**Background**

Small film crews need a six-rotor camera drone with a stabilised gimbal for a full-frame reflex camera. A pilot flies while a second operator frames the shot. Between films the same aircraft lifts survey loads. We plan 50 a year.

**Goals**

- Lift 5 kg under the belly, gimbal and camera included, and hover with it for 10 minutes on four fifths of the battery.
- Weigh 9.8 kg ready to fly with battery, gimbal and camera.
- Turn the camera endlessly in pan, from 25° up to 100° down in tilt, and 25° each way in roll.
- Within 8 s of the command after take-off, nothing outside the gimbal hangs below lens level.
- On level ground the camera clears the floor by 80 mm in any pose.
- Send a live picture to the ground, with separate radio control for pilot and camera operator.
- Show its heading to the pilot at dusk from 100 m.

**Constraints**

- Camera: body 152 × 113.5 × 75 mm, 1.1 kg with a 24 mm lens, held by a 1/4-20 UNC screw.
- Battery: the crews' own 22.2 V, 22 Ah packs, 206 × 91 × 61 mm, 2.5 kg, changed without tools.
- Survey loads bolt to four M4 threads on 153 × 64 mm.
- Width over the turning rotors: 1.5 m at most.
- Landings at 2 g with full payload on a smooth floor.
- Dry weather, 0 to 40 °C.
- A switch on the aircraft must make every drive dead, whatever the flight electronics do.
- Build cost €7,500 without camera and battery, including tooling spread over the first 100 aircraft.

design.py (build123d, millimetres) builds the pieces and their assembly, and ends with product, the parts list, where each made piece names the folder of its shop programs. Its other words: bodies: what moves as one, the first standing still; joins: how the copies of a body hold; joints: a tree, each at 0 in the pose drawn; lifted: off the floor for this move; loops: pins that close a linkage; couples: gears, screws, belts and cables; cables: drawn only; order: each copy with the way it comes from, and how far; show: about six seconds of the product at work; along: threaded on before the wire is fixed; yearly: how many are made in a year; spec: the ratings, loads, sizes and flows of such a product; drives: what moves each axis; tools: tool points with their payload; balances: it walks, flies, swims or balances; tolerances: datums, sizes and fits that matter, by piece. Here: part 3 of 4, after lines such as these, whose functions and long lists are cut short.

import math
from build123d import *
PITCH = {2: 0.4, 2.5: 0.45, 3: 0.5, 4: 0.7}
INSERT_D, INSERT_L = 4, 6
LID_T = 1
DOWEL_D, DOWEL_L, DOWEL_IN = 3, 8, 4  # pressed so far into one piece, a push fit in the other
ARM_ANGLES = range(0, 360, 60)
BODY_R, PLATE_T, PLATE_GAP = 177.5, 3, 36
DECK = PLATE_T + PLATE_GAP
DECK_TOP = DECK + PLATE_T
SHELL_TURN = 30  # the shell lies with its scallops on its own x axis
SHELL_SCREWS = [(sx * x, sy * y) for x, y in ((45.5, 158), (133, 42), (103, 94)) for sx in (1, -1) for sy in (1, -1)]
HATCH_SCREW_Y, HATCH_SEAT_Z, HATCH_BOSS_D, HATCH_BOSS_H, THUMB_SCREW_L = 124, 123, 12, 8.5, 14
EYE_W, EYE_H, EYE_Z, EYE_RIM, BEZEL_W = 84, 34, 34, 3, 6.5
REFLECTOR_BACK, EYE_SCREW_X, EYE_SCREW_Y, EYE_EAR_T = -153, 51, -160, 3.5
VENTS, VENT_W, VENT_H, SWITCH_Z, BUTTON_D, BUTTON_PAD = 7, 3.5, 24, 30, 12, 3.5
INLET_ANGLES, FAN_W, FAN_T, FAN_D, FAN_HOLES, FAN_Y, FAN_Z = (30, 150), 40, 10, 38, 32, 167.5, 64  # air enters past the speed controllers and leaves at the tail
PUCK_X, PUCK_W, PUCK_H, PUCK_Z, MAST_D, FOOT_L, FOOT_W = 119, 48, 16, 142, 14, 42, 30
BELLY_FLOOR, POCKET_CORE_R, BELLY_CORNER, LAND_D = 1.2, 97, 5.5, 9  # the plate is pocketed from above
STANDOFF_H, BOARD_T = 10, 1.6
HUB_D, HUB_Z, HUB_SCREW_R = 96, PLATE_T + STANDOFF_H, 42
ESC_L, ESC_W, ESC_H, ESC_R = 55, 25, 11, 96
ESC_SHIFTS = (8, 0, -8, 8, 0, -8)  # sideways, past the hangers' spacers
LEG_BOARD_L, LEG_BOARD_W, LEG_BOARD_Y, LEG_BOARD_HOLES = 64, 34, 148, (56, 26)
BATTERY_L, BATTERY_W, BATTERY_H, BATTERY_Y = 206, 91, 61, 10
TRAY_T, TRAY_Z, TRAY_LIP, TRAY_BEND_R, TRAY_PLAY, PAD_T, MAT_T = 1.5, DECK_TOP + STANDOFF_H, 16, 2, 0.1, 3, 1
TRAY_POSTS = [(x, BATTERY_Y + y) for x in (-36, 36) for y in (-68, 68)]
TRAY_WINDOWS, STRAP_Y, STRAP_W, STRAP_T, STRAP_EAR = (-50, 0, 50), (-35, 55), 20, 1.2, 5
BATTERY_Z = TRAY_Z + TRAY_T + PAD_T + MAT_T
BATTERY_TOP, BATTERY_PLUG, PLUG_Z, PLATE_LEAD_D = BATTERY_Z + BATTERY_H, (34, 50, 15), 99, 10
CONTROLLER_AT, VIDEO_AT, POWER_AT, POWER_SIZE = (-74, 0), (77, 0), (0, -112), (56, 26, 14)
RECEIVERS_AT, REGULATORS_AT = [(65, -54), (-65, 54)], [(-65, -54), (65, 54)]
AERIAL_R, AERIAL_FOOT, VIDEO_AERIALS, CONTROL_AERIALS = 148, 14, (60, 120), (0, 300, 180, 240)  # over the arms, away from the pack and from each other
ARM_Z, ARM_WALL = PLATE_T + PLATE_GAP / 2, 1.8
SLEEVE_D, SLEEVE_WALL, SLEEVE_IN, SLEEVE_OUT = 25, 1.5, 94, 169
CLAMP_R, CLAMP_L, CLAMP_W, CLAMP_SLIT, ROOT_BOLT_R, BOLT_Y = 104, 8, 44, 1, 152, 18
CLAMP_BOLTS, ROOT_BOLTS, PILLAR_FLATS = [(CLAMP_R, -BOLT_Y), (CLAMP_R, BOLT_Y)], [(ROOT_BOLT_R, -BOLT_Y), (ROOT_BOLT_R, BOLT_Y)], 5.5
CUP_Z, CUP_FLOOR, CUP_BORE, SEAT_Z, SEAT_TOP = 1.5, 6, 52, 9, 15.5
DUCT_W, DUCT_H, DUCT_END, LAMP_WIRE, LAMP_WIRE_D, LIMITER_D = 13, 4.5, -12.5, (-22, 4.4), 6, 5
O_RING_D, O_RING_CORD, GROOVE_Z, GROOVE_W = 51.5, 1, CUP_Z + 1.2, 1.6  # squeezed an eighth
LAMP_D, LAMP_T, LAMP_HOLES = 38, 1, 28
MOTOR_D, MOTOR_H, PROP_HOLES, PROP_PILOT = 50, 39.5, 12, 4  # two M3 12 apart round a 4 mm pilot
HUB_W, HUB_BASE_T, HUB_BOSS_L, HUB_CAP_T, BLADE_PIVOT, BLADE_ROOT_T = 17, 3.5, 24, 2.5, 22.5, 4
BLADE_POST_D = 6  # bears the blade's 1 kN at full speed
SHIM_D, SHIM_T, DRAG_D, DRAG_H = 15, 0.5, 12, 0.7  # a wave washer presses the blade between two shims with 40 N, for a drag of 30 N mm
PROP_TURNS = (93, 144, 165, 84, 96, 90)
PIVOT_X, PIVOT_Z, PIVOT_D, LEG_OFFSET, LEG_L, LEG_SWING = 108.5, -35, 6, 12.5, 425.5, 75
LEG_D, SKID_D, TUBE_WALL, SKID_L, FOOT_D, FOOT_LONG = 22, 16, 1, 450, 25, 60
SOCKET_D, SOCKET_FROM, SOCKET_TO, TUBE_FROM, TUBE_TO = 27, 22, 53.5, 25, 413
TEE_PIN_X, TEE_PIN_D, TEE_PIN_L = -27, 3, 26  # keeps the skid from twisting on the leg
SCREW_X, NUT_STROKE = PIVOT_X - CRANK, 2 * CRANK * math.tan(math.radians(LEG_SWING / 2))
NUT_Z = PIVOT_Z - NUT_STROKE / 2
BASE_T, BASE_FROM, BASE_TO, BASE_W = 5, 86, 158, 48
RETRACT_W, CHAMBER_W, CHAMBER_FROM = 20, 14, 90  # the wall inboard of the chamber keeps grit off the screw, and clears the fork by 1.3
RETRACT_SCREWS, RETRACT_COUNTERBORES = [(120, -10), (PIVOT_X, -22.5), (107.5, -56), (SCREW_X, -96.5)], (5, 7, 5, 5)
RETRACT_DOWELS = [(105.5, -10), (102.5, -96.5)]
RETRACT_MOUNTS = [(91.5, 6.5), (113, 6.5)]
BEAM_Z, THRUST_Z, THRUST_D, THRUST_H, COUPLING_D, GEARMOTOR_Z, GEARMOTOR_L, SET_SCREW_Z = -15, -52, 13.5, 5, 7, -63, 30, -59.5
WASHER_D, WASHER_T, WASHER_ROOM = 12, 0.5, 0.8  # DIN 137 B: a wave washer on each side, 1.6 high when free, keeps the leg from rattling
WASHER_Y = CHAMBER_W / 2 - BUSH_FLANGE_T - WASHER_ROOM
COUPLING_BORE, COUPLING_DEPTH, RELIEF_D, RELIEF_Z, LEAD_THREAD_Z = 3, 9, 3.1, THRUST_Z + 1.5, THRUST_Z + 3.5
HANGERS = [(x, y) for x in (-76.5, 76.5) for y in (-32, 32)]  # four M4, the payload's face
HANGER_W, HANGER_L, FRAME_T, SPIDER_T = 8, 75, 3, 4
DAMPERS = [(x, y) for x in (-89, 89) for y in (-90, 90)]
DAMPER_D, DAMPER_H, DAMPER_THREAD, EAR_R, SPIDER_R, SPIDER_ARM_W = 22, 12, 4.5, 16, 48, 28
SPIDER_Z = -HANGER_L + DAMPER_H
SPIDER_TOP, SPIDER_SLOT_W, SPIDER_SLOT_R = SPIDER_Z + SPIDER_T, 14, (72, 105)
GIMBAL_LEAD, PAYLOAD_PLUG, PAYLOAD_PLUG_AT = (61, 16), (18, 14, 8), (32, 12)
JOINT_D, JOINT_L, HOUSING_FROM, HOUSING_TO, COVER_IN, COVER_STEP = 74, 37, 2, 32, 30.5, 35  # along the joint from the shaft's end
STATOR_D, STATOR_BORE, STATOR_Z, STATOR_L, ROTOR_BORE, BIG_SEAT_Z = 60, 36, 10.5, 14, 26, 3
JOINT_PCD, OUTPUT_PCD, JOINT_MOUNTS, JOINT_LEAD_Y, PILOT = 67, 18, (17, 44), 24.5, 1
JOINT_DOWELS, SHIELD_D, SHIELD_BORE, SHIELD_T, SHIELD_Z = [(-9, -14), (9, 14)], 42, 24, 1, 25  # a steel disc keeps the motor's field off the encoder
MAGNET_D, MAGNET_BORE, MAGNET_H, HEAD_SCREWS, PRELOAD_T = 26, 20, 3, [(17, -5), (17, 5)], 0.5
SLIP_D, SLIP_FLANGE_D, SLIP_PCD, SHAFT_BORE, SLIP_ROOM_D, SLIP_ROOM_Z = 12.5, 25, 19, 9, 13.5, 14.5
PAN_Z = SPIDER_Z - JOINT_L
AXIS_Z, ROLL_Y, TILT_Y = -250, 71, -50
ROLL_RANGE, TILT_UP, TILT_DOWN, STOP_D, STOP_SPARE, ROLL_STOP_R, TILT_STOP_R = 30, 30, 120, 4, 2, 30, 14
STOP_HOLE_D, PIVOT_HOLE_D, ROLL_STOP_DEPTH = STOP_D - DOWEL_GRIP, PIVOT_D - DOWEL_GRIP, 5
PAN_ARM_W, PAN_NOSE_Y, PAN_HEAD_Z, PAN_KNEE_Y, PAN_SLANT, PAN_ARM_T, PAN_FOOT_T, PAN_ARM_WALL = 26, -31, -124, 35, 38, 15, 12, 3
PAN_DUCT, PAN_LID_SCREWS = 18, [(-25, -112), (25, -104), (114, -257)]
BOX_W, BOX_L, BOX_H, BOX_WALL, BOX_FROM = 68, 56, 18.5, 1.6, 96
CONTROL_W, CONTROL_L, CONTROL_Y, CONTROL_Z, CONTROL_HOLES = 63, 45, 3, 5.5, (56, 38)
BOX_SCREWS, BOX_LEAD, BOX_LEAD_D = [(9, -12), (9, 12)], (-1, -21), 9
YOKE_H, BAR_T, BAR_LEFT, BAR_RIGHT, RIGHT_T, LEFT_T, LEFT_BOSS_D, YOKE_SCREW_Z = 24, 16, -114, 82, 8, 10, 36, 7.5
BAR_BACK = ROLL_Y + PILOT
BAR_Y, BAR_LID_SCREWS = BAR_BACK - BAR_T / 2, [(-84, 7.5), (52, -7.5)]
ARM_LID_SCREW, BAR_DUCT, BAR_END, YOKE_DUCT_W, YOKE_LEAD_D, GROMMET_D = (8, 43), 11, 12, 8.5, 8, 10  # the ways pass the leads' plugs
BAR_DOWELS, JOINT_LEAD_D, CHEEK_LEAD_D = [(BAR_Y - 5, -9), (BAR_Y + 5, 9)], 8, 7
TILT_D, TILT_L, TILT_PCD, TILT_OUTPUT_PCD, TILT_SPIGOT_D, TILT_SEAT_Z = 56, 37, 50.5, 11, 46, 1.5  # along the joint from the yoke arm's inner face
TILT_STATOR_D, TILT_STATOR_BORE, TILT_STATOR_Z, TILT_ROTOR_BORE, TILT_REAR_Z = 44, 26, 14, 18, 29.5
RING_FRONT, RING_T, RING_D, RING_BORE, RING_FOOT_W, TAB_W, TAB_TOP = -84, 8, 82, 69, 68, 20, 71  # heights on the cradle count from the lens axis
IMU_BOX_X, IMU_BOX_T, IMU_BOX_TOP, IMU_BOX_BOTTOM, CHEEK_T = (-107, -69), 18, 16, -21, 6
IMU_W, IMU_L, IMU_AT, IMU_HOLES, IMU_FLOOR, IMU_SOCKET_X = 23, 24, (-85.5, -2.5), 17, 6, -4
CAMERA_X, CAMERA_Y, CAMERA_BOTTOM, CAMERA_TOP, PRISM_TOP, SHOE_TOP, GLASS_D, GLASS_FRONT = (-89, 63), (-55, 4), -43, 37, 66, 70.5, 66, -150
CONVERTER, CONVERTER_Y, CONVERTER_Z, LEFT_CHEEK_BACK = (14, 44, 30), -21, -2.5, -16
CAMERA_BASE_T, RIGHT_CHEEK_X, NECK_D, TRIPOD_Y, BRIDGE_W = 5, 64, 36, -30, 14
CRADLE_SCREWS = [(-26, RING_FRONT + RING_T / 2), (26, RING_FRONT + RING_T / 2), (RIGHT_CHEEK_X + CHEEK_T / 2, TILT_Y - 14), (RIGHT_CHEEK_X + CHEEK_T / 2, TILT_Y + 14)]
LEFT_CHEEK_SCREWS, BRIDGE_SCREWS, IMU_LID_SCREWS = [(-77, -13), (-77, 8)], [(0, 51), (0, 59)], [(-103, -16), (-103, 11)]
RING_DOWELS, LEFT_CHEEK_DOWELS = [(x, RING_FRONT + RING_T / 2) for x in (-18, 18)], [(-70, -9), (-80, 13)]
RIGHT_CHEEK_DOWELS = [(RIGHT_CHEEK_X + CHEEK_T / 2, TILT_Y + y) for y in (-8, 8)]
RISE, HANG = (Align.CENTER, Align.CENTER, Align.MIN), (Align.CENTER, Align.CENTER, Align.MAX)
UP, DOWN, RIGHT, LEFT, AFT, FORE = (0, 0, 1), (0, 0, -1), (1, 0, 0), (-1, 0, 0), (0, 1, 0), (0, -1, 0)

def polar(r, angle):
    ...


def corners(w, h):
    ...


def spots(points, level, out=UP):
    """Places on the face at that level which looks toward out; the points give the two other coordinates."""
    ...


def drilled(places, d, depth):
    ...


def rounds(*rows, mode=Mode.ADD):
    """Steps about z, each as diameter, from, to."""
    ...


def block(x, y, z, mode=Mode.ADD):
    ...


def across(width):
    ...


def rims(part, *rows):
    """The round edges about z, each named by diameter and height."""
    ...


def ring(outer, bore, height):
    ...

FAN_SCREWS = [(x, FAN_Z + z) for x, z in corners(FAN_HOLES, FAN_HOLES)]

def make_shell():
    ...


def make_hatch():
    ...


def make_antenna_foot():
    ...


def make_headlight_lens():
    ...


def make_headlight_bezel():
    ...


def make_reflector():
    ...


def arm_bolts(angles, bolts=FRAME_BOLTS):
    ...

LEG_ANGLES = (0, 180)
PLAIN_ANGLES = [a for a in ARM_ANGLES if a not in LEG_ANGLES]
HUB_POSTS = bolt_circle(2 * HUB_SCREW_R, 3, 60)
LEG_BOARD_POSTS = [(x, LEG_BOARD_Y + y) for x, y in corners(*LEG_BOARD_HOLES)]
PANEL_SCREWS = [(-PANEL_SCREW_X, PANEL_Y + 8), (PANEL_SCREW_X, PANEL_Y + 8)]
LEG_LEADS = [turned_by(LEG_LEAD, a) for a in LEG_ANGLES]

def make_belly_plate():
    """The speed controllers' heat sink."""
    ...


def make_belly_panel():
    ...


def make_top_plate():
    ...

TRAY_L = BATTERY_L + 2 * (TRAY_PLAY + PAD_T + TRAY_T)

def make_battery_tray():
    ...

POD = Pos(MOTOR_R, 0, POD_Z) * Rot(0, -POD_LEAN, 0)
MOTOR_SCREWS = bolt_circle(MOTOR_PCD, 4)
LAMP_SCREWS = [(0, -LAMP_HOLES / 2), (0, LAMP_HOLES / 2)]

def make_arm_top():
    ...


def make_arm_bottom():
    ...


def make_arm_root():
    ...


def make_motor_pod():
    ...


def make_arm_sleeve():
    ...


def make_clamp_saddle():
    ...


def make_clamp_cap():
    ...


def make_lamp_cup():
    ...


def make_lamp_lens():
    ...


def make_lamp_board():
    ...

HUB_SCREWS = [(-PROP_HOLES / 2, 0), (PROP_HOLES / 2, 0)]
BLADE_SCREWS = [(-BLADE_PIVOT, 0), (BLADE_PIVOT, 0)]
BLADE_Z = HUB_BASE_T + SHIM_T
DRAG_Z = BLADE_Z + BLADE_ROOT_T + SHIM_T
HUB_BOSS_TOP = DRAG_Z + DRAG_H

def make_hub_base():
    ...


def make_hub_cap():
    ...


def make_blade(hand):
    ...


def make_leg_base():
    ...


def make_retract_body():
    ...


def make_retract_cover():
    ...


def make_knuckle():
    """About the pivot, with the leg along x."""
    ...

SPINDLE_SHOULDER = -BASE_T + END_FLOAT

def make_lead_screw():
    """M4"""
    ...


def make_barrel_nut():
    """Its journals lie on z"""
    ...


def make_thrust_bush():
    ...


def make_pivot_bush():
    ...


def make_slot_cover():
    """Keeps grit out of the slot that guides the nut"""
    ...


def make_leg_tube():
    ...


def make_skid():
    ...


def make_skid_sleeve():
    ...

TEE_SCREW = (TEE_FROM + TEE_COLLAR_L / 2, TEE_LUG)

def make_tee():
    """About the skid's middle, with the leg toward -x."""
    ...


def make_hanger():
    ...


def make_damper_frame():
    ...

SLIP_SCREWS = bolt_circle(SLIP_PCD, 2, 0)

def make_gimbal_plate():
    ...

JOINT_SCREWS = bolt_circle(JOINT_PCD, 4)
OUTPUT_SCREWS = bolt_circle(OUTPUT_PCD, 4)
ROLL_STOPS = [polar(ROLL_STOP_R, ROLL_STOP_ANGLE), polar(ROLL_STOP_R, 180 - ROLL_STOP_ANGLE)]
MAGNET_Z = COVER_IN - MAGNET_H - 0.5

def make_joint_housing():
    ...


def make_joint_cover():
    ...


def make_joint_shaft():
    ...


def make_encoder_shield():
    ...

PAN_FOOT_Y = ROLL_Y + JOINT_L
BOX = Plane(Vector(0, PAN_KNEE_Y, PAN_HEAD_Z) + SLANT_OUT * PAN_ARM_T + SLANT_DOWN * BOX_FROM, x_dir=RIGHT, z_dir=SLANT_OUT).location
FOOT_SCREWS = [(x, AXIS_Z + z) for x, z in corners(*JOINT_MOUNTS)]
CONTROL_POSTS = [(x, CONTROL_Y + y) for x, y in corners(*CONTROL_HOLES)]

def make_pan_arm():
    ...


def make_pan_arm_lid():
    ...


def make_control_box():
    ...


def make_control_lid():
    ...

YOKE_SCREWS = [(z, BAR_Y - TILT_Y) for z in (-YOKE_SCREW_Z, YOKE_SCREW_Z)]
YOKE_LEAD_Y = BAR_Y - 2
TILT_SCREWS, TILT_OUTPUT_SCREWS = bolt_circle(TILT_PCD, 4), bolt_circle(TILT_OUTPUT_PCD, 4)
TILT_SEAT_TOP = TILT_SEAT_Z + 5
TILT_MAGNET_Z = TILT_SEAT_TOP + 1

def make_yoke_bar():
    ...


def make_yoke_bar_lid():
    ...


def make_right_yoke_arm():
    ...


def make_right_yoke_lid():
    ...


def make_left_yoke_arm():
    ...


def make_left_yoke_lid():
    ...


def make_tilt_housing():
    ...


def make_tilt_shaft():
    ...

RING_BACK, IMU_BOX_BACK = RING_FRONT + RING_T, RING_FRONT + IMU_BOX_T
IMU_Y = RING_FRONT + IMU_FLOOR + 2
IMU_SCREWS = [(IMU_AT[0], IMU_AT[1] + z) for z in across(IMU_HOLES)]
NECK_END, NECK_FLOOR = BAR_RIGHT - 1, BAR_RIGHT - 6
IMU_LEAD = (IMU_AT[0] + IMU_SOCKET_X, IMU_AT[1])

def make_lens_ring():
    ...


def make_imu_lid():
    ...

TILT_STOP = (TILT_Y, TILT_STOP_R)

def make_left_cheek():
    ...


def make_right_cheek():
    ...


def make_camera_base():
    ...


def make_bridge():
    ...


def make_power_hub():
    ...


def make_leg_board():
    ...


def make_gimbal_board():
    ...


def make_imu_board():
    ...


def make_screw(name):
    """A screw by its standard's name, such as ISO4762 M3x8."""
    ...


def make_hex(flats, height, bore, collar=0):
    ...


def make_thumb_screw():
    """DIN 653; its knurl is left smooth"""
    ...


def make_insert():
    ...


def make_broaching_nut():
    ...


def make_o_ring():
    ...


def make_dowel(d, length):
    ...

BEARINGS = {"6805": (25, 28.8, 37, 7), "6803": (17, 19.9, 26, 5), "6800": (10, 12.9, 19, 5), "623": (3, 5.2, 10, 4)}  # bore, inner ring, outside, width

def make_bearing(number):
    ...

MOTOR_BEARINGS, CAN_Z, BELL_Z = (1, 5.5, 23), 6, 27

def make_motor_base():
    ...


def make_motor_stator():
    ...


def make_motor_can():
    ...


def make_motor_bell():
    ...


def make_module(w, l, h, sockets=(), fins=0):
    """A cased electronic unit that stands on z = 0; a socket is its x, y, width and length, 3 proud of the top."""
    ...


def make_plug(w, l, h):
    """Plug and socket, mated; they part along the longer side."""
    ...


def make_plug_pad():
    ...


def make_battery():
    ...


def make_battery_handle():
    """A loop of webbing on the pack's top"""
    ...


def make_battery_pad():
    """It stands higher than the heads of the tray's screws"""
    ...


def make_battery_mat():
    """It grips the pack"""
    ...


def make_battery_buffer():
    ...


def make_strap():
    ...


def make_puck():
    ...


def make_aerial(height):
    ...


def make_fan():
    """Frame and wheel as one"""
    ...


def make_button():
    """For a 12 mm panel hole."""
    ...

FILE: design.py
def make_gearmotor_case():
    with BuildPart() as case:
        Box(12, 10, GEARMOTOR_L, align=HANG)
        chamfer(case.edges().filter_by(Axis.Y), 1.1)
        rounds((3.06, -5, 0), mode=Mode.SUBTRACT)
    return case.part


def make_gearmotor_shaft():
    with BuildPart() as shaft:
        rounds((2.98, -4.9, 9))
        block((1, 2), across(4), (1.5, 9), Mode.SUBTRACT)
    return shaft.part


def make_damper():
    with BuildPart() as damper:
        with BuildSketch(Plane.XZ):
            with BuildLine():
                Polyline((DAMPER_D / 2, 1.5), (DAMPER_D / 2, 0), (1.5, 0), (1.5, DAMPER_THREAD), (0, DAMPER_THREAD), (0, DAMPER_H - DAMPER_THREAD), (1.5, DAMPER_H - DAMPER_THREAD), (1.5, DAMPER_H),
                         (DAMPER_D / 2, DAMPER_H), (DAMPER_D / 2, DAMPER_H - 1.5))
                ThreePointArc((DAMPER_D / 2, DAMPER_H - 1.5), (DAMPER_D / 2 - 2, DAMPER_H / 2), (DAMPER_D / 2, 1.5))
            make_face()
        revolve(axis=Axis.Z)
    return damper.part


def make_grommet():
    with BuildPart() as grommet:
        rounds((GROMMET_D + 1.2, -1, 0), (GROMMET_D, 0, LID_T), (GROMMET_D + 3, LID_T, LID_T + 1))
        chamfer(rims(grommet, (GROMMET_D + 1.2, -1)), 0.7)
        rounds((GROMMET_D - 2.5, -1, LID_T + 1), mode=Mode.SUBTRACT)
    return grommet.part


def make_stator(outer, bore):
    """A frameless motor's stator: back iron and twelve wound teeth."""
    with BuildPart() as stator:
        rounds((outer, 0, STATOR_L))
        rounds((outer - 5, 0, STATOR_L), mode=Mode.SUBTRACT)
        with PolarLocations(bore / 2, 12):
            Box((outer - bore) / 2 - 2, bore / 5, STATOR_L, align=(Align.MIN, Align.CENTER, Align.MIN))
    return stator.part


def make_encoder_head():
    """Lies beside the ring magnet, about the joint's axis."""
    with BuildPart() as head:
        block((MAGNET_D / 2 + 0.6, 20.3), across(15), (0, 1))
        block((MAGNET_D / 2 + 0.6, 18), across(4.5), (1, 3.2))
        drilled(spots(HEAD_SCREWS, 1), 2.2, 1)
    return head.part


SLIP_L, SLIP_FLANGE_T = 23, 2


def make_slip_ring_case():
    with BuildPart() as case:
        rounds((SLIP_FLANGE_D, 0, SLIP_FLANGE_T), (SLIP_D, -SLIP_L, 5))
        rounds((5.06, -SLIP_L, -8), mode=Mode.SUBTRACT)
        drilled(spots(SLIP_SCREWS, SLIP_FLANGE_T), 2.8, SLIP_FLANGE_T)
    return case.part


def make_slip_ring_rotor():
    with BuildPart() as rotor:
        rounds((5, -SLIP_L - 4, -8.1), (SHAFT_BORE - 0.05, -SLIP_L - 8, -SLIP_L - 3))
    return rotor.part


GRIP_D, MOUNT_L, BAYONET = 36, 11, [(50, -4.5, 0), (54, -4.5, -2.5)]  # the lens's bayonet, with its lugs as one flange


def make_camera():
    (left, right), (front, back) = CAMERA_X, CAMERA_Y
    middle = (front + back) / 2
    with BuildPart() as camera:
        with BuildSketch(Plane.XZ.offset(-front)) as face:
            Polygon((left, CAMERA_BOTTOM), (right, CAMERA_BOTTOM), (right, CAMERA_TOP - 4), (30, CAMERA_TOP + 5), (-30, CAMERA_TOP + 5), (left, CAMERA_TOP - 10), align=None)
            fillet([v for v in face.vertices() if v.Y > 0], 16)
            fillet([v for v in face.vertices() if v.Y < 0], 10)
        extrude(amount=front - back)
        fillet(camera.edges().group_by(Axis.Y)[0] + camera.edges().group_by(Axis.Y)[-1], 8)
        with BuildSketch(Plane.XY.offset(CAMERA_BOTTOM + 0.5)):
            with Locations((left + GRIP_D / 2 + 4, front - 9 + GRIP_D / 2)):
                Circle(GRIP_D / 2)
        extrude(amount=64)
        with BuildSketch(Plane.XY.offset(CAMERA_TOP)), Locations((0, middle - 3)):
            RectangleRounded(66, 56, 12)
        with BuildSketch(Plane.XY.offset(PRISM_TOP)), Locations((0, middle)):
            RectangleRounded(30, 40, 8)
        loft()
        block(across(18), (middle - 6, middle + 14), (PRISM_TOP, SHOE_TOP))
        block(across(34), (back - 10, back + 7), (CAMERA_TOP + 2, PRISM_TOP - 6))
        block((-24, 42), (back, back + 1), (-32, 18))
        with Locations((45, middle + 2, CAMERA_TOP - 8)):
            Cylinder(10, 17, align=RISE)
        with Locations((left + GRIP_D / 2 + 4, front, 20)):
            Cylinder(5, 5, align=RISE)
        with Locations(*spots([(0, 0)], front + 3, FORE)):
            rounds((GLASS_D + 4, 0, MOUNT_L))
            rounds(*[(d, MOUNT_L + low, MOUNT_L + high) for d, low, high in BAYONET], mode=Mode.SUBTRACT)
        drilled(spots([(0, TRIPOD_Y)], CAMERA_BOTTOM, DOWN), 6.35, 7)
    return camera.part


GLASS_L = CAMERA_Y[0] - 8 - GLASS_FRONT


def make_camera_lens():
    with BuildPart() as lens:
        rounds((GLASS_D - 2, 0, GLASS_L), (GLASS_D, 4, GLASS_L - 22), (GLASS_D, GLASS_L - 21, GLASS_L), *BAYONET)
        with Locations((0, 0, GLASS_L)):
            Cone(21, 26, 5, align=HANG, mode=Mode.SUBTRACT)
        rounds((42, GLASS_L - 8, GLASS_L), mode=Mode.SUBTRACT)
        chamfer(rims(lens, (GLASS_D, GLASS_L)), 1.5)
    return lens.part


def make_front_glass():
    with BuildPart() as glass:
        with BuildSketch(Plane.XZ):
            with BuildLine():
                Polyline((0, 6), (0, 0), (21, 0), (21, 2))
                TangentArc((0, 6), (21, 2), tangent=(1, 0))
            make_face()
        revolve(axis=Axis.Z)
    return glass.part


def make_camera_screw():
    with BuildPart() as screw:
        rounds((6.35, -10, 0), (13, 0, 3))
        block(across(13), across(1.6), (1.5, 3), Mode.SUBTRACT)
    return screw.part


# ================================================================ places
BELLY = -AXIS_Z - CAMERA_BOTTOM + CAMERA_BASE_T + 3  # in flight the camera screw is the lowest point
WORLD = Pos(0, 0, BELLY)
ALONG_X, ALONG_Y, OVER = Rot(0, 90, 0), Rot(-90, 0, 0), Rot(180, 0, 0)
ARMS = [WORLD * Rot(0, 0, a) for a in ARM_ANGLES]
PODS = [arm * POD for arm in ARMS]
MOTORS = [pod * Pos(0, 0, SEAT_TOP) for pod in PODS]
BELLS = [motor * Rot(0, 0, turn) for motor, turn in zip(MOTORS, PROP_TURNS)]
PROPS = [bell * Pos(0, 0, MOTOR_H) for bell in BELLS]
BLADES = [[prop * Rot(0, 0, a) * Pos(0, 0, BLADE_Z + BLADE_ROOT_T / 2) for a in (0, 180)] for prop in PROPS]
ESCS = [arm * Rot(0, 0, 30) * Pos(ESC_R, shift, BELLY_FLOOR) for arm, shift in zip(ARMS, ESC_SHIFTS)]
HEADLAMP = WORLD * Plane((0, REFLECTOR_BACK + LAMP_T, EYE_Z), x_dir=UP, z_dir=FORE).location
LAMPS = [pod * Pos(0, 0, CUP_FLOOR) * OVER for pod in PODS] + [HEADLAMP]
RED, BLUE = (4, 5), (0, 1, 2, 3)
SIDES = [WORLD * Rot(0, 0, a) for a in LEG_ANGLES]
SPINDLES = [side * Pos(SCREW_X, 0, 0) for side in SIDES]
LEGS = [side * Pos(PIVOT_X, 0, PIVOT_Z) for side in SIDES]
TEES = [leg * Pos(LEG_L, 0, LEG_OFFSET) * Rot(a, 0, 0) for leg, a in zip(LEGS, LEG_ANGLES)]
PAN = WORLD * Pos(0, 0, PAN_Z)
ROLL = WORLD * Pos(0, ROLL_Y, AXIS_Z) * ALONG_Y * Rot(0, 0, 180)
JOINTS = [PAN, ROLL]
TILT = WORLD * Pos(BAR_RIGHT, TILT_Y, AXIS_Z) * ALONG_X
IDLER = WORLD * Pos(BAR_LEFT, TILT_Y, AXIS_Z) * Rot(0, -90, 0)
CRADLE = WORLD * Pos(0, 0, AXIS_Z)
FACING_FORE = Rot(90, 0, 0)
HEADS = [joint * Pos(0, 0, COVER_IN) * OVER for joint in JOINTS] + [TILT * Pos(0, 0, TILT_SEAT_TOP)]
SLIP = WORLD * Pos(0, 0, SPIDER_TOP)
GLASS = CRADLE * Pos(0, GLASS_FRONT + GLASS_L, 0) * FACING_FORE
ON_DECK = WORLD * Pos(0, 0, DECK_TOP)
PACK_FLANK = WORLD * Plane((-BATTERY_W / 2, BATTERY_Y, PLUG_Z), x_dir=UP, z_dir=LEFT).location
FAN = WORLD * Plane((0, FAN_Y, FAN_Z), x_dir=RIGHT, z_dir=FORE).location


def on(frames, places):
    return [frame * place for frame in (frames if isinstance(frames, list) else [frames]) for place in places]

def lifted(z):
    return [Pos(0, 0, z)]


# Each kind of screw: its standard and its places. Screws into metal are set with medium thread locker, all but the hatch's and the camera's thumb screws.
SCREWS = {
    "Belly screw": ("ISO10642 M3x10", on(WORLD, spots(arm_bolts(PLAIN_ANGLES), 0, DOWN))),
    "Clamp bolt": ("ISO4762 M3x30", on(WORLD, spots(arm_bolts(ARM_ANGLES, CLAMP_BOLTS), DECK_TOP))),
    "Root screw": ("ISO4762 M3x10", on(WORLD, spots(arm_bolts(ARM_ANGLES, ROOT_BOLTS), DECK_TOP))),
    "Leg bolt": ("ISO4762 M3x12", on(WORLD, spots(arm_bolts(LEG_ANGLES), 3 - BASE_T, DOWN))),
    "Shell screw": ("ISO4762 M3x8", on(WORLD, spots(SHELL_SCREWS, 0, DOWN))),
    "Panel screw": ("ISO10642 M3x8", on(WORLD, spots(PANEL_SCREWS, -PLATE_T, DOWN))),
    "Post screw": ("ISO10642 M3x8", on(WORLD, spots(HUB_POSTS + LEG_BOARD_POSTS, 0, DOWN))),
    "Board screw": ("ISO7380 M3x6", on(WORLD, spots(HUB_POSTS + LEG_BOARD_POSTS, HUB_Z + BOARD_T))),
    "Tray post screw": ("ISO7380 M3x8", on(WORLD, spots(TRAY_POSTS, DECK, DOWN))),
    "Tray screw": ("ISO7380 M3x6", on(WORLD, spots(TRAY_POSTS, TRAY_Z + TRAY_T))),
    "Hanger bolt": ("ISO4762 M3x50", on(WORLD, spots(HANGERS, DECK_TOP))),
    "Reflector screw": ("TAPPING 2.9x9.5", on(WORLD, spots([(-EYE_SCREW_X, EYE_Z), (EYE_SCREW_X, EYE_Z)], EYE_SCREW_Y + EYE_EAR_T, AFT))),
    "Headlamp screw": ("TAPPING 2.2x6.5", on(HEADLAMP, spots(LAMP_SCREWS, 0, DOWN))),
    "Fan screw": ("TAPPING 2.9x16", on(WORLD, spots(FAN_SCREWS, FAN_Y - FAN_T, FORE))),
    "Motor screw": ("ISO10642 M3x14", on(PODS, spots(MOTOR_SCREWS, CUP_FLOOR, DOWN))),
    "Lamp screw": ("ISO7045 M2x4", on(LAMPS[:6], spots(LAMP_SCREWS, LAMP_T))),
    "Hub screw": ("ISO4762 M3x18", on(PROPS, spots(HUB_SCREWS, HUB_BOSS_TOP + HUB_CAP_T))),
    "Blade screw": ("ISO7380 M3x8", on(PROPS, spots(BLADE_SCREWS, HUB_BOSS_TOP + HUB_CAP_T))),
    "Retract screw": ("ISO4762 M2.5x16", on(SIDES, spots(RETRACT_SCREWS, 2.5 - RETRACT_W / 2, FORE))),
    "Leg base screw": ("ISO10642 M3x10", on(SIDES, spots([(x, side * y) for x, y in RETRACT_MOUNTS for side in (1, -1)], 0))),
    "Set screw": ("ISO4026 M2x2.5", on(SPINDLES, spots([(0, SET_SCREW_Z)], 3.5, RIGHT))),
    "Tee screw": ("ISO4762 M3x18", on(TEES, spots([TEE_SCREW], 6))),
    "Payload screw": ("ISO7380 M4x12", on(WORLD, spots(HANGERS, -HANGER_L - FRAME_T, DOWN))),
    "Upper damper screw": ("ISO7380 M3x8", on(WORLD, spots(DAMPERS, SPIDER_TOP))),
    "Lower damper screw": ("ISO7380 M3x6", on(WORLD, spots(DAMPERS, -HANGER_L - FRAME_T, DOWN))),
    "Pan mount screw": ("ISO7380 M3x10", on(WORLD, spots(corners(*JOINT_MOUNTS), SPIDER_TOP))),
    "Slip ring screw": ("ISO7045 M2.5x6", on(SLIP, spots(SLIP_SCREWS, SLIP_FLANGE_T))),
    "Joint screw": ("ISO7380 M3x8", on(JOINTS, spots(JOINT_SCREWS, COVER_STEP))),
    "Encoder screw": ("ISO7045 M2x5", on(HEADS, spots(HEAD_SCREWS, 1))),
    "Output screw": ("ISO4762 M3x10", on(JOINTS, spots(OUTPUT_SCREWS, -4, DOWN))),
    "Roll mount screw": ("ISO7380 M3x18", on(WORLD, spots(FOOT_SCREWS, PAN_FOOT_Y + PAN_FOOT_T, AFT))),
    "Box screw": ("ISO7380 M3x6", on(WORLD * BOX, spots(BOX_SCREWS, BOX_WALL))),
    "Box lid screw": ("TAPPING 2.2x19", on(WORLD * BOX, spots(CONTROL_POSTS, BOX_H + BOX_WALL))),
    "Lid screw": ("ISO7045 M2x5", on(WORLD, spots(PAN_LID_SCREWS, -PAN_ARM_W / 2 - LID_T, LEFT)) + on(CRADLE, spots(BAR_LID_SCREWS, BAR_BACK - BAR_T - LID_T, FORE))
                  + on(TILT, spots([ARM_LID_SCREW], RIGHT_T + LID_T)) + on(IDLER, spots([ARM_LID_SCREW], LEFT_T + LID_T)) + on(CRADLE, spots(IMU_LID_SCREWS, IMU_BOX_BACK + LID_T, AFT))),
    "Yoke screw": ("ISO7380 M3x16", on(TILT, spots(YOKE_SCREWS, RIGHT_T + LID_T)) + on(IDLER, spots(YOKE_SCREWS, LEFT_T + LID_T))),
    "Tilt screw": ("ISO4762 M2.5x14", on(TILT, spots(TILT_SCREWS, 0, DOWN))),
    "Neck screw": ("ISO4762 M2.5x10", on(TILT, spots(TILT_OUTPUT_SCREWS, NECK_FLOOR - BAR_RIGHT, DOWN))),
    "Cradle screw": ("ISO10642 M3x12", on(CRADLE, spots(CRADLE_SCREWS, CAMERA_BOTTOM - CAMERA_BASE_T, DOWN))),
    "Cheek screw": ("ISO10642 M3x10", on(CRADLE, spots(LEFT_CHEEK_SCREWS, IMU_BOX_X[0] - CHEEK_T, LEFT))),
    "Bridge screw": ("ISO4762 M3x10", on(CRADLE, spots(BRIDGE_SCREWS, RING_FRONT + 3.2, FORE))),
    "IMU screw": ("ISO7045 M2x5", on(CRADLE, spots(IMU_SCREWS, IMU_Y + BOARD_T, AFT))),
}


# Each kind of cable bush: outside, bore, length and places. Each passes the plugs of its leads, one after the other: JST SH of 2, 3 and 4 ways are 4.9, 4.9 and 5.7 across corners, Pico-Clasp of 3 and 4 ways under 6, DF13 of 3 and 4 ways 6.3 and 7.4.
BUSHES = {
    "Lamp lead bush": (LAMP_WIRE_D, 5.2, SEAT_Z - CUP_FLOOR, on(PODS, spots([LAMP_WIRE], CUP_FLOOR))),
    "Joint lead bush": (JOINT_LEAD_D, 7, JOINT_L - COVER_IN, on(JOINTS, spots([(0, JOINT_LEAD_Y)], COVER_IN))),
    "Shaft lead bush": (SHAFT_BORE, 8, 4, on(JOINTS, lifted(-4))),
    "Yoke lead bush": (YOKE_LEAD_D, 7, 2, on([TILT, IDLER], spots([(0, YOKE_LEAD_Y - TILT_Y)], 0))),
    "Cheek lead bush": (CHEEK_LEAD_D, 6.2, 2 * CHEEK_T, on(CRADLE, spots([(TILT_Y, 0)], IMU_BOX_X[0], LEFT))),
    "Bar lead bush": (YOKE_LEAD_D, 7, BAR_END, on(CRADLE, spots([(YOKE_LEAD_Y, 0)], BAR_RIGHT, LEFT) + spots([(YOKE_LEAD_Y, 0)], BAR_LEFT, RIGHT))),
    "Sleeve lead bush": (SLEEVE_D - 2 * SLEEVE_WALL, 19, 4, on(ARMS, [Pos(SLEEVE_IN, 0, ARM_Z) * ALONG_X])),
    "Plate lead bush": (PLATE_LEAD_D, 9, PLATE_T, on(WORLD, spots([GIMBAL_LEAD] + LEG_LEADS, 0) + spots([(0, JOINT_LEAD_Y)], SPIDER_TOP - PLATE_T))),
}
BUSH_PLAY, WAVE_SQUEEZE = 0.05, 0.2

# Each pair of dowels: the piece that they are pressed into, and their places on its face.
DOWELS = [
    *[(f"Retract body-{n}", on(side, spots(RETRACT_DOWELS, 0, FORE))) for n, side in enumerate(SIDES, 1)],
    *[(f"Joint cover-{n}", on(joint, spots(JOINT_DOWELS, JOINT_L))) for n, joint in enumerate(JOINTS, 1)],
    ("Yoke bar-1", on(CRADLE, spots(BAR_DOWELS, BAR_RIGHT, RIGHT))), ("Yoke bar-1", on(CRADLE, spots(BAR_DOWELS, BAR_LEFT, LEFT))),
    ("Lens ring-1", on(CRADLE, spots(LEFT_CHEEK_DOWELS, IMU_BOX_X[0], LEFT))), ("Lens ring-1", on(CRADLE, spots(RING_DOWELS, CAMERA_BOTTOM, DOWN))),
    ("Right cheek-1", on(CRADLE, spots(RIGHT_CHEEK_DOWELS, CAMERA_BOTTOM, DOWN)))]


def copies(piece, places):
    return [place * piece for place in places]


def bushes(name):
    outside, bore, length, places = BUSHES[name]
    return copies(ring(outside - BUSH_PLAY, bore, length), places)


def screws(name):
    return copies(make_screw(SCREWS[name][0]), SCREWS[name][1])


if __name__ == "__main__":
    lock_nut, lamp_lens, insert, standoff = make_hex(5.5, 2.4, 3, 1.6), make_lamp_lens(), make_insert(), make_hex(5.5, STANDOFF_H, 3)
    motor_pod = make_motor_pod()
    big, middle, small, tiny = (make_bearing(n) for n in BEARINGS)
    big_places = on(JOINTS, lifted(BIG_SEAT_Z))
    middle_places = on(JOINTS, lifted(COVER_IN)) + on(TILT, lifted(TILT_SEAT_Z))
    small_places = on(TILT, lifted(TILT_REAR_Z)) + [IDLER]
    tiny_places = on(SPINDLES, lifted(SPINDLE_SHOULDER))
    assembly = Compound(children=[
        WORLD * make_belly_plate(),  # Belly plate-1
        WORLD * make_belly_panel(),  # Belly panel-1
        WORLD * Pos(0, 0, DECK) * make_top_plate(),  # Top plate-1
        WORLD * Rot(0, 0, SHELL_TURN) * make_shell(),  # Shell-1
        WORLD * make_hatch(),  # Hatch-1
        WORLD * make_antenna_foot(),  # Antenna foot-1
        WORLD * Pos(PUCK_X, 0, PUCK_Z) * make_puck(),  # Satellite antenna-1
        WORLD * make_headlight_lens(),  # Headlight lens-1
        WORLD * make_headlight_bezel(),  # Headlight bezel-1
        WORLD * make_reflector(),  # Reflector-1
        WORLD * spots([(0, SWITCH_Z)], BODY_R, AFT)[0] * make_button(),  # Arming button-1
        WORLD * spots([(0, SWITCH_Z)], BODY_R - BUTTON_PAD, FORE)[0] * make_hex(14, 2, BUTTON_D),  # Button nut-1
        FAN * make_fan(),  # Fan-1
        WORLD * Pos(0, HATCH_SCREW_Y, HATCH_SEAT_Z + HATCH_BOSS_H) * make_thumb_screw(),  # Hatch screw-1
        *copies(insert, on(WORLD, spots(SHELL_SCREWS, PLATE_T, DOWN) + spots([(0, HATCH_SCREW_Y)], HATCH_SEAT_Z))),  # Insert
        *copies(standoff, on(WORLD, spots(HUB_POSTS + LEG_BOARD_POSTS, PLATE_T) + spots(TRAY_POSTS, DECK_TOP))),  # Standoff
        *copies(ring(6, 3.2, PLATE_GAP), on(WORLD, spots(HANGERS, PLATE_T))),  # Spacer
        *copies(make_broaching_nut(), on(WORLD, spots(PANEL_SCREWS, PLATE_T))),  # Panel nut
        *copies(lock_nut, on(TEES, spots([TEE_SCREW], -6, DOWN))),  # Lock nut
        WORLD * Pos(0, 0, HUB_Z) * make_power_hub(),  # Power hub-1
        WORLD * Pos(0, LEG_BOARD_Y, HUB_Z) * make_leg_board(),  # Leg board-1
        *copies(make_module(ESC_L, ESC_W, ESC_H, fins=7), ESCS),  # Speed controller
        ON_DECK * Pos(CONTROLLER_AT) * make_module(39, 58, 14, [(0, -24, 30, 6), (0, 24, 30, 6)]),  # Flight controller-1
        ON_DECK * Pos(VIDEO_AT) * make_module(46, 58, 18, [(0, -24, 30, 6), (0, 24, 30, 6)], fins=11),  # Video transmitter-1
        ON_DECK * Pos(POWER_AT) * make_module(*POWER_SIZE, [(0, 0, 16, 12)]),  # Power module-1
        *copies(make_module(20, 30, 7, [(0, 0, 8, 5)]), on(ON_DECK, spots(RECEIVERS_AT, 0))),  # Receiver
        *copies(make_aerial(55), on(ON_DECK, spots([polar(AERIAL_R, a) for a in CONTROL_AERIALS], 0))),  # Control antenna
        *copies(make_aerial(45), on(ON_DECK, spots([polar(AERIAL_R, a) for a in VIDEO_AERIALS], 0))),  # Video antenna
        ON_DECK * Pos(REGULATORS_AT[0]) * make_module(20, 30, 8, [(0, -9, 10, 5), (0, 9, 10, 5)]),  # Avionics regulator-1
        ON_DECK * Pos(REGULATORS_AT[1]) * make_module(20, 30, 8, [(0, -9, 10, 5), (0, 9, 10, 5)]),  # Leg regulator-1
        WORLD * Pos(0, BATTERY_Y, TRAY_Z) * make_battery_tray(),  # Battery tray-1
        WORLD * Pos(0, BATTERY_Y, TRAY_Z + TRAY_T) * make_battery_pad(),  # Battery pad-1
        WORLD * Pos(0, BATTERY_Y, BATTERY_Z - MAT_T) * make_battery_mat(),  # Battery mat-1
        *copies(make_battery_buffer(), [WORLD * Pos(0, BATTERY_Y, TRAY_Z) * Rot(0, 0, a) * Pos(0, TRAY_L / 2 - TRAY_T, TRAY_LIP / 2 + 2) * FACING_FORE for a in (0, 180)]),  # Battery buffer
        WORLD * Pos(0, BATTERY_Y, BATTERY_Z) * make_battery(),  # Battery-1
        WORLD * Pos(0, BATTERY_Y, BATTERY_TOP) * make_battery_handle(),  # Battery handle-1
        PACK_FLANK * make_plug_pad(),  # Plug pad-1
        PACK_FLANK * Pos(0, 0, PAD_T) * make_plug(*BATTERY_PLUG),  # Battery plug-1
        *copies(make_strap(), on(WORLD, spots([(0, y) for y in STRAP_Y], TRAY_Z))),  # Battery strap
        *copies(make_arm_root(), ARMS),  # Arm root
        *copies(make_arm_top(), ARMS),  # Arm top
        *copies(make_arm_bottom(), ARMS),  # Arm bottom
        *copies(motor_pod, [ARMS[k] for k in BLUE]),  # Motor pod
        *copies(motor_pod, [ARMS[k] for k in RED]),  # Front motor pod
        *copies(make_arm_sleeve(), on(ARMS, [Pos(SLEEVE_IN, 0, ARM_Z) * ALONG_X])),  # Arm sleeve
        *copies(make_clamp_saddle(), on(ARMS, [Plane((CLAMP_R, 0, ARM_Z), x_dir=AFT, z_dir=RIGHT).location])),  # Clamp saddle
        *copies(make_clamp_cap(), on(ARMS, [Plane((CLAMP_R, 0, ARM_Z), x_dir=FORE, z_dir=RIGHT).location])),  # Clamp cap
        *copies(make_hex(PILLAR_FLATS, PLATE_GAP, 3), on(ARMS, spots(ROOT_BOLTS, PLATE_T))),  # Root pillar
        *copies(make_lamp_cup(), PODS),  # Lamp cup
        *copies(make_o_ring(), on(PODS, lifted(GROOVE_Z + GROOVE_W / 2))),  # Lens O-ring
        *copies(ring(LIMITER_D, 3.2, SEAT_TOP - SEAT_Z), on(PODS, spots(MOTOR_SCREWS, SEAT_Z))),  # Motor spacer
        *copies(make_lamp_board(), LAMPS),  # Lamp board
        *copies(lamp_lens, [PODS[k] for k in BLUE]),  # Blue lens
        *copies(lamp_lens, [PODS[k] for k in RED]),  # Red lens
        *copies(make_motor_base(), MOTORS),  # Motor base
        *copies(make_motor_stator(), MOTORS),  # Motor stator
        *copies(ring(11, 4, 4), on(MOTORS, [Pos(0, 0, z) for z in MOTOR_BEARINGS])),  # Motor bearing
        *copies(make_motor_can(), BELLS),  # Motor can
        *copies(make_motor_bell(), BELLS),  # Motor bell
        *copies(make_hub_base(), PROPS),  # Hub base
        *copies(make_hub_cap(), on(PROPS, lifted(HUB_BOSS_TOP))),  # Hub cap
        *copies(make_blade(1), sum(BLADES[0::2], [])),  # Left blade
        *copies(make_blade(-1), sum(BLADES[1::2], [])),  # Right blade
        *copies(ring(SHIM_D, BLADE_POST_D + 0.2, SHIM_T), on(PROPS, spots(BLADE_SCREWS, HUB_BASE_T) + spots(BLADE_SCREWS, DRAG_Z - SHIM_T))),  # Blade shim
        *copies(ring(DRAG_D, BLADE_POST_D + 0.4, DRAG_H + WAVE_SQUEEZE), on(PROPS, spots(BLADE_SCREWS, DRAG_Z))),  # Blade wave washer
        *copies(make_leg_base(), SIDES),  # Leg base
        *copies(make_retract_body(), SIDES),  # Retract body
        *copies(make_retract_cover(), SIDES),  # Retract cover
        *copies(make_pivot_bush(), on(LEGS, spots([(0, 0)], CHAMBER_W / 2, AFT) + spots([(0, 0)], -CHAMBER_W / 2, FORE))),  # Pivot bush
        *copies(make_slot_cover(), on(SIDES, [Pos(SCREW_X, RETRACT_W / 2, PIVOT_Z) * ALONG_Y, Pos(SCREW_X, -RETRACT_W / 2, PIVOT_Z) * FACING_FORE])),  # Slot cover
        *copies(make_dowel(PIVOT_D, RETRACT_W), on(LEGS, spots([(0, 0)], -RETRACT_W / 2, AFT))),  # Pivot pin
        *copies(ring(WASHER_D, PIVOT_D + 0.4, WASHER_T), on(LEGS, spots([(0, 0)], WASHER_Y, AFT) + spots([(0, 0)], -WASHER_Y, FORE))),  # Pivot washer
        *copies(make_knuckle(), LEGS),  # Knuckle
        *copies(make_lead_screw(), SPINDLES),  # Lead screw
        *copies(make_barrel_nut(), on(SPINDLES, [Pos(0, 0, NUT_Z) * FACING_FORE])),  # Barrel nut
        *copies(make_thrust_bush(), on(SPINDLES, lifted(THRUST_Z - THRUST_H))),  # Thrust bush
        *copies(tiny[0], tiny_places),  # Bearing 623 inner
        *copies(tiny[1], tiny_places),  # Bearing 623 outer
        *copies(make_gearmotor_case(), on(SPINDLES, lifted(GEARMOTOR_Z))),  # Gearmotor
        *copies(make_gearmotor_shaft(), on(SPINDLES, lifted(GEARMOTOR_Z))),  # Gearmotor shaft
        *copies(make_leg_tube(), on(LEGS, [Pos(TUBE_FROM, 0, LEG_OFFSET) * ALONG_X])),  # Leg tube
        *copies(make_tee(), TEES),  # Tee
        *copies(ring(TEE_PIN_D + 0.04, 1.8, TEE_PIN_L), on(TEES, spots([(TEE_PIN_X, 0)], -TEE_PIN_L / 2))),  # Tee pin
        *copies(make_skid(), on(TEES, spots([(0, 0)], -SKID_L / 2, AFT))),  # Skid
        *copies(make_skid_sleeve(), on(TEES, spots([(0, 0)], -SKID_L / 2, AFT) + spots([(0, 0)], SKID_L / 2, FORE))),  # Skid sleeve
        *copies(make_hanger(), on(WORLD, spots(HANGERS, 0))),  # Hanger
        WORLD * Pos(0, 0, -HANGER_L) * make_damper_frame(),  # Damper frame-1
        *copies(make_damper(), on(WORLD, spots(DAMPERS, -HANGER_L))),  # Damper
        WORLD * Pos(0, 0, SPIDER_Z) * make_gimbal_plate(),  # Gimbal plate-1
        SLIP * Pos(PAYLOAD_PLUG_AT) * make_plug(*PAYLOAD_PLUG),  # Payload plug-1
        SLIP * make_slip_ring_case(),  # Slip ring-1
        SLIP * make_slip_ring_rotor(),  # Slip ring rotor-1
        *copies(make_joint_housing(), JOINTS),  # Joint housing
        *copies(make_joint_cover(), JOINTS),  # Joint cover
        *copies(make_joint_shaft(), JOINTS),  # Joint shaft
        *copies(make_stator(STATOR_D, STATOR_BORE), on(JOINTS, lifted(STATOR_Z))),  # Joint stator
        *copies(ring(STATOR_BORE - 1, ROTOR_BORE, STATOR_L - 2), on(JOINTS, lifted(STATOR_Z + 1))),  # Joint rotor
        *copies(make_encoder_shield(), on(JOINTS, lifted(SHIELD_Z))),  # Encoder shield
        *copies(make_dowel(DOWEL_D, DOWEL_L), on([place for _, places in DOWELS for place in places], lifted(-DOWEL_IN))),  # Dowel
        *copies(big[0], big_places),  # Bearing 6805 inner
        *copies(big[1], big_places),  # Bearing 6805 outer
        *copies(middle[0], middle_places),  # Bearing 6803 inner
        *copies(middle[1], middle_places),  # Bearing 6803 outer
        *copies(small[0], small_places),  # Bearing 6800 inner
        *copies(small[1], small_places),  # Bearing 6800 outer
        *copies(ring(25.8, 22, PRELOAD_T + WAVE_SQUEEZE), on(JOINTS, lifted(COVER_IN + 5))),  # Joint wave washer
        TILT * Pos(0, 0, TILT_REAR_Z + 5) * ring(18.8, 15, PRELOAD_T + WAVE_SQUEEZE),  # Tilt wave washer-1
        *copies(ring(MAGNET_D, MAGNET_BORE, MAGNET_H), on(JOINTS, lifted(MAGNET_Z)) + on(TILT, lifted(TILT_MAGNET_Z))),  # Encoder magnet
        *copies(make_encoder_head(), HEADS),  # Encoder head
        *copies(make_dowel(STOP_D, 10), on(ROLL, spots(ROLL_STOPS, HOUSING_FROM + ROLL_STOP_DEPTH, DOWN))),  # Roll stop
        WORLD * make_pan_arm(),  # Pan arm-1
        WORLD * Plane.YZ.offset(-PAN_ARM_W / 2 - LID_T).location * make_pan_arm_lid(),  # Pan arm lid-1
        WORLD * BOX * make_control_box(),  # Control box-1
        WORLD * BOX * Pos(0, CONTROL_Y, CONTROL_Z) * make_gimbal_board(),  # Gimbal board-1
        WORLD * BOX * make_control_lid(),  # Control lid-1
        CRADLE * make_yoke_bar(),  # Yoke bar-1
        CRADLE * Pos(0, BAR_BACK - BAR_T, 0) * FACING_FORE * make_yoke_bar_lid(),  # Yoke bar lid-1
        TILT * make_right_yoke_arm(),  # Right yoke arm-1
        TILT * Pos(0, 0, RIGHT_T) * make_right_yoke_lid(),  # Right yoke lid-1
        IDLER * make_left_yoke_arm(),  # Left yoke arm-1
        IDLER * Pos(0, 0, LEFT_T) * make_left_yoke_lid(),  # Left yoke lid-1
        TILT * make_tilt_housing(),  # Tilt housing-1
        TILT * make_tilt_shaft(),  # Tilt shaft-1
        TILT * Pos(0, 0, TILT_STATOR_Z) * make_stator(TILT_STATOR_D, TILT_STATOR_BORE),  # Tilt stator-1
        TILT * Pos(0, 0, TILT_STATOR_Z + 1) * ring(TILT_STATOR_BORE - 1, TILT_ROTOR_BORE, STATOR_L - 2),  # Tilt rotor-1
        CRADLE * make_right_cheek(),  # Right cheek-1
        CRADLE * make_left_cheek(),  # Left cheek-1
        CRADLE * spots([TILT_STOP], IMU_BOX_X[0] - 1, LEFT)[0] * make_dowel(STOP_D, 8),  # Tilt stop-1
        CRADLE * Pos(0, 0, CAMERA_BOTTOM) * make_camera_base(),  # Camera base-1
        CRADLE * make_lens_ring(),  # Lens ring-1
        CRADLE * Pos(IMU_AT[0], IMU_Y, IMU_AT[1]) * ALONG_Y * make_imu_board(),  # IMU board-1
        CRADLE * Pos(0, IMU_BOX_BACK + LID_T, 0) * FACING_FORE * make_imu_lid(),  # IMU lid-1
        CRADLE * make_bridge(),  # Bridge-1
        CRADLE * Pos(IMU_BOX_X[0] + CONVERTER[0] / 2, CONVERTER_Y, CONVERTER_Z - CONVERTER[2] / 2) * make_module(*CONVERTER),  # Video converter-1
        CRADLE * make_camera(),  # Camera-1
        GLASS * make_camera_lens(),  # Camera lens-1
        GLASS * Pos(0, 0, GLASS_L - 8) * make_front_glass(),  # Front glass-1
        CRADLE * spots([(0, TRIPOD_Y)], CAMERA_BOTTOM - CAMERA_BASE_T, DOWN)[0] * make_camera_screw(),  # Camera screw-1
        *bushes("Lamp lead bush"),  # Lamp lead bush
        *bushes("Joint lead bush"),  # Joint lead bush
        *bushes("Shaft lead bush"),  # Shaft lead bush
        *bushes("Yoke lead bush"),  # Yoke lead bush
        *bushes("Cheek lead bush"),  # Cheek lead bush
        *bushes("Bar lead bush"),  # Bar lead bush
        *bushes("Sleeve lead bush"),  # Sleeve lead bush
        *bushes("Plate lead bush"),  # Plate lead bush

        CRADLE * spots([IMU_LEAD], IMU_BOX_BACK, AFT)[0] * make_grommet(),  # Grommet-1
        *screws("Belly screw"),  # Belly screw
        *screws("Clamp bolt"),  # Clamp bolt
        *screws("Root screw"),  # Root screw
        *screws("Leg bolt"),  # Leg bolt
        *screws("Shell screw"),  # Shell screw
        *screws("Panel screw"),  # Panel screw
        *screws("Post screw"),  # Post screw
        *screws("Board screw"),  # Board screw
        *screws("Tray post screw"),  # Tray post screw
        *screws("Tray screw"),  # Tray screw
        *screws("Hanger bolt"),  # Hanger bolt
        *screws("Reflector screw"),  # Reflector screw
        *screws("Headlamp screw"),  # Headlamp screw
        *screws("Fan screw"),  # Fan screw
        *screws("Motor screw"),  # Motor screw
        *screws("Lamp screw"),  # Lamp screw
        *screws("Hub screw"),  # Hub screw
        *screws("Blade screw"),  # Blade screw
        *screws("Retract screw"),  # Retract screw
        *screws("Leg base screw"),  # Leg base screw
        *screws("Set screw"),  # Set screw
        *screws("Tee screw"),  # Tee screw
        *screws("Payload screw"),  # Payload screw
        *screws("Upper damper screw"),  # Upper damper screw
        *screws("Lower damper screw"),  # Lower damper screw
        *screws("Pan mount screw"),  # Pan mount screw
        *screws("Slip ring screw"),  # Slip ring screw
        *screws("Joint screw"),  # Joint screw
        *screws("Encoder screw"),  # Encoder screw
        *screws("Output screw"),  # Output screw
        *screws("Roll mount screw"),  # Roll mount screw
        *screws("Box screw"),  # Box screw
        *screws("Box lid screw"),  # Box lid screw
        *screws("Lid screw"),  # Lid screw
        *screws("Yoke screw"),  # Yoke screw
        *screws("Tilt screw"),  # Tilt screw
        *screws("Neck screw"),  # Neck screw
        *screws("Cradle screw"),  # Cradle screw
        *screws("Cheek screw"),  # Cheek screw
        *screws("Bridge screw"),  # Bridge screw
        *screws("IMU screw"),  # IMU screw
    ])


# ================================================================ the product
def each(name, *numbers):
    return [f"{name}-{n}" for n in numbers]


def one(*names, n=1):
    return [f"{name}-{n}" for name in names]


def batch(name, size, k, skip=0):
    """The k-th set of so many copies."""
    return each(name, *range(skip + size * k + 1, skip + size * (k + 1) + 1))


def at(place, *point):
    return [round(v, 3) for v in (place * Pos(*point)).position]


def way(place, direction=UP):
    return [round(v, 6) for v in (place * Pos(direction)).position - place.position]


def put(names, direction, travel=40, place=WORLD, **more):
    return {"put": [names] if isinstance(names, str) else names, "from": way(place, direction), "travel": travel, **more}


def first(*names):
    return {"put": list(names)}


def group(name, *steps):
    return {"group": name, "steps": list(steps)}


def drive_in(names):
    """A step for screws that go in the same way."""
    kind, number = names[0].rsplit("-", 1)
    standard, places = SCREWS[kind]
    return put(names, UP, float(standard.split("x")[-1]) + 4, places[int(number) - 1])


def dowels(*pairs):
    return [name for k in pairs for name in batch("Dowel", 2, k)]


def press_dowels(k):
    return put(dowels(k), UP, DOWEL_L, DOWELS[k][1][0])


def bearing(number, n):
    return one(f"Bearing {number} inner", f"Bearing {number} outer", n=n)


def made(material, finish, **more):
    return {"material": material, "finish": finish, **more}


def bought(name, finish, grams, **more):
    return {"bought": name, "finish": finish, "grams": grams, **more}


def threads(size, points, top, bottom, male=False):
    return [{"male": male, "d": size, "pitch": PITCH[size], "from": [*p, top], "to": [*p, bottom]} for p in points]


ALU, LAMINATE, SHEET = "aluminium 6061-T6", "phenolic laminate", "aluminium 5052-H32"
YELLOW, BLACK, CARBON, BRIGHT, ANODISED = "#e4e23a paint", "#26272a paint", "#222326 plastic", "aluminium", "black anodised"
MOTOR, GEARMOTOR, ENCODER = "brushless outrunner motor 4120, 360 rpm/V, 22.2 V 850 W", "geared DC motor 12 mm, 12 V 2 W, 100:1, 250 rpm, with Hall encoder", "off-axis magnetic encoder, 14 bit, 3.3 V"
JOINT_MOTOR, TILT_MOTOR = "frameless torque motor 60 x 14, 22 V 25 W, 14 ohm, 0.55 N m", "frameless torque motor 44 x 14, 22 V 18 W, 14 ohm, 0.3 N m"
SLIP_RING, CAMERA = "capsule slip ring 12.5 mm, 18 ways, 2 A, and one 75 ohm way for HD-SDI", "single-lens reflex camera with 24 mm lens"
PACK = "lithium polymer battery 6S 22.2 V 22 Ah with protection board, thermistor and carrying loop"

PIECES = {
    **{name: made(LAMINATE, CARBON) for name in ("Belly panel", "Top plate")},
    **{name: made("PA12", YELLOW) for name in ("Shell", "Arm root", "Motor pod")},
    **{name: made("PA6-GF30", YELLOW) for name in ("Arm top", "Arm bottom")},
    **{name: made("PA12", BLACK) for name in ("Hatch", "Antenna foot", "Tee", "Control box", "Control lid")},
    **{name: made(ALU, ANODISED) for name in (
        "Belly plate", "Clamp saddle", "Clamp cap", "Lamp cup", "Leg base", "Retract body", "Retract cover", "Hanger", "Damper frame", "Gimbal plate", "Joint housing", "Joint cover", "Pan arm", "Yoke bar",
        "Right yoke arm", "Left yoke arm", "Tilt housing", "Right cheek", "Left cheek", "Camera base", "Lens ring", "Bridge")},
    "Knuckle": made("aluminium 7075-T6", ANODISED),
    **{name: made(ALU, BRIGHT) for name in ("Arm sleeve", "Hub base", "Hub cap")},
    **{name: made("aluminium 7075-T6", BRIGHT) for name in ("Joint shaft", "Tilt shaft")},
    **{name: made(SHEET, ANODISED) for name in ("Pan arm lid", "Yoke bar lid", "Right yoke lid", "Left yoke lid", "IMU lid", "Battery tray")},
    **{name: made("phosphor bronze", "bronze") for name in ("Barrel nut", "Thrust bush", "Pivot bush")},
    **{name: made("FR4", "green") for name in ("Power hub", "Leg board", "Gimbal board", "IMU board")},
    "Front motor pod": made("PA12", BLACK, folder="motor_pod"),
    "Lamp board": made("FR4", "white"),
    "Headlight lens": made("resin", "clear"),
    **{name: made("PA12", "silver paint") for name in ("Reflector", "Headlight bezel")},
    "Encoder shield": made("steel DC01", "zinc steel"),
    "Red lens": made("PC", "#f0565a plastic", folder="lamp_lens"),
    "Blue lens": made("PC", "#5a8cff plastic", folder="lamp_lens"),
    "Lead screw": made("stainless steel 303", "stainless steel", threads=threads(4, [(0, 0)], SPINDLE_SHOULDER, LEAD_THREAD_Z, male=True)),
    **{name: made("rubber EPDM", "black rubber") for name in ("Skid sleeve", "Battery mat")},
    **{name: made("foam", "black foam") for name in ("Battery pad", "Battery buffer")},
    "Motor base": bought(MOTOR, BRIGHT, 25, threads=threads(3, MOTOR_SCREWS, 0, CAN_Z - 0.5)),
    "Motor stator": bought(MOTOR, "copper", 92),
    "Motor bearing": bought(MOTOR, "steel", 2),
    "Motor can": bought(MOTOR, "blackened steel", 55),
    "Motor bell": bought(MOTOR, BRIGHT, 22, threads=threads(3, HUB_SCREWS, MOTOR_H, MOTOR_H - 7)),
    **{f"{hand} blade": bought(f"carbon folding blade 400 x 150, {sense}, with 6 mm bush, in balanced pairs", "#1c1c1e plastic", 13, material="carbon fibre") for hand, sense in (("Left", "CCW"), ("Right", "CW"))},
    "Blade shim": bought("PTFE washer 15 x 6.2 x 0.5", "white plastic", 0.2, material="PTFE"),
    "Blade wave washer": bought("wave spring washer 12 x 6.4 x 0.2, 1.3 high free", "steel", 0.1, material="spring steel", flexible=True),
    "Leg tube": bought("woven carbon tube 22 x 20, cut to length and cross-drilled", CARBON, 40, material="carbon fibre"),
    "Skid": bought("woven carbon tube 16 x 14, cut to length", CARBON, 33, material="carbon fibre"),
    "Speed controller": bought("brushless speed controller 6S, 40 A, with metal base, XT60 lead and bullet sockets", "#30343c paint", 30),
    "Fan": bought("axial fan 40 x 10, 12 V 1 W", "black plastic", 14),
    "Flight controller": bought("flight controller with gyros, barometer and two supply inputs, 5 V 3 W", BRIGHT, 46),
    "Video transmitter": bought("digital video transmitter 5.8 GHz with SDI input, 22.2 V 7 W", BRIGHT, 70),
    "Video converter": bought("HDMI to SDI converter, 22.2 V 2 W", "black plastic", 35),
    "Control antenna": bought("stick antenna 2.4 GHz with adhesive foot and lead", "black plastic", 3),
    "Video antenna": bought("stick antenna 5.8 GHz with adhesive foot and lead", "black plastic", 3),
    "Power module": bought("power module 22.2 V 300 A with solid-state main switch, Hall sensor, main fuse and 5 V outlet", "#c0281e plastic", 55),
    "Battery plug": bought("anti-spark connector AS150U, plug and socket, 2 poles, 150 A, 280 A for a minute", "black plastic", 30),
    "Plug pad": bought("self-adhesive hook-and-loop pad 34 x 50", "black fabric", 2, material="fabric"),
    "Payload plug": bought("latching connector, plug and socket, 8 poles, 5 A, and one coaxial contact", "black plastic", 3),
    "Receiver": bought("radio receiver 2.4 GHz, 5 V 0.5 W", "black plastic", 8),
    "Avionics regulator": bought("step-down regulator 5 V 3 A", "#20509a plastic", 12),
    "Leg regulator": bought("step-down regulator 12 V 3 A", "#20509a plastic", 12),
    "Satellite antenna": bought("GNSS antenna with compass, 5 V 0.4 W", "#2c2d30 plastic", 33),
    "Battery": bought(PACK, "#3a3d44 plastic", 2490),
    "Battery handle": bought(PACK, "black fabric", 3, material="fabric"),
    "Battery strap": bought("hook-and-loop strap 20 x 400", "#b02820 fabric", 8, material="fabric", flexible=True),
    "Arming button": bought("latching push button 12 mm, 24 V 2 A", "stainless steel", 8, threads=[{"male": True, "d": BUTTON_D, "pitch": 0.75, "from": [0, 0, 0], "to": [0, 0, -14]}]),
    "Button nut": bought("panel nut M12 x 0.75", "stainless steel", 1, threads=[{"male": False, "d": BUTTON_D, "pitch": 0.75, "from": [0, 0, 0], "to": [0, 0, 2]}]),
    "Hatch screw": bought(f"knurled thumb screw DIN 653 M3 x {THUMB_SCREW_L}", "blackened steel", 3, threads=threads(3, [(0, 0)], 0, -THUMB_SCREW_L, male=True)),
    "Insert": {"bought": f"INSERT M3x{INSERT_L}"},
    "Lock nut": {"bought": "ISO10511 M3"},
    "Panel nut": bought("self-clinching nut M3", "steel", 0.3, threads=threads(3, [(0, 0)], 1.5, -1.5)),
    "Lens O-ring": {"bought": f"ORING {O_RING_D}x{O_RING_CORD}"},
    "Motor spacer": bought("round spacer 5 x 3.2 x 6.5", BRIGHT, 0.2, material=ALU),  # takes the screw's force, so that the warm nylon doesn't creep
    "Tee pin": bought("slotted spring pin ISO 8752 3 x 26", "blackened steel", 0.9, material="spring steel"),
    "Standoff": bought("hexagon standoff M3 x 10, female", BRIGHT, 0.6, material=ALU, threads=threads(3, [(0, 0)], 0, STANDOFF_H)),
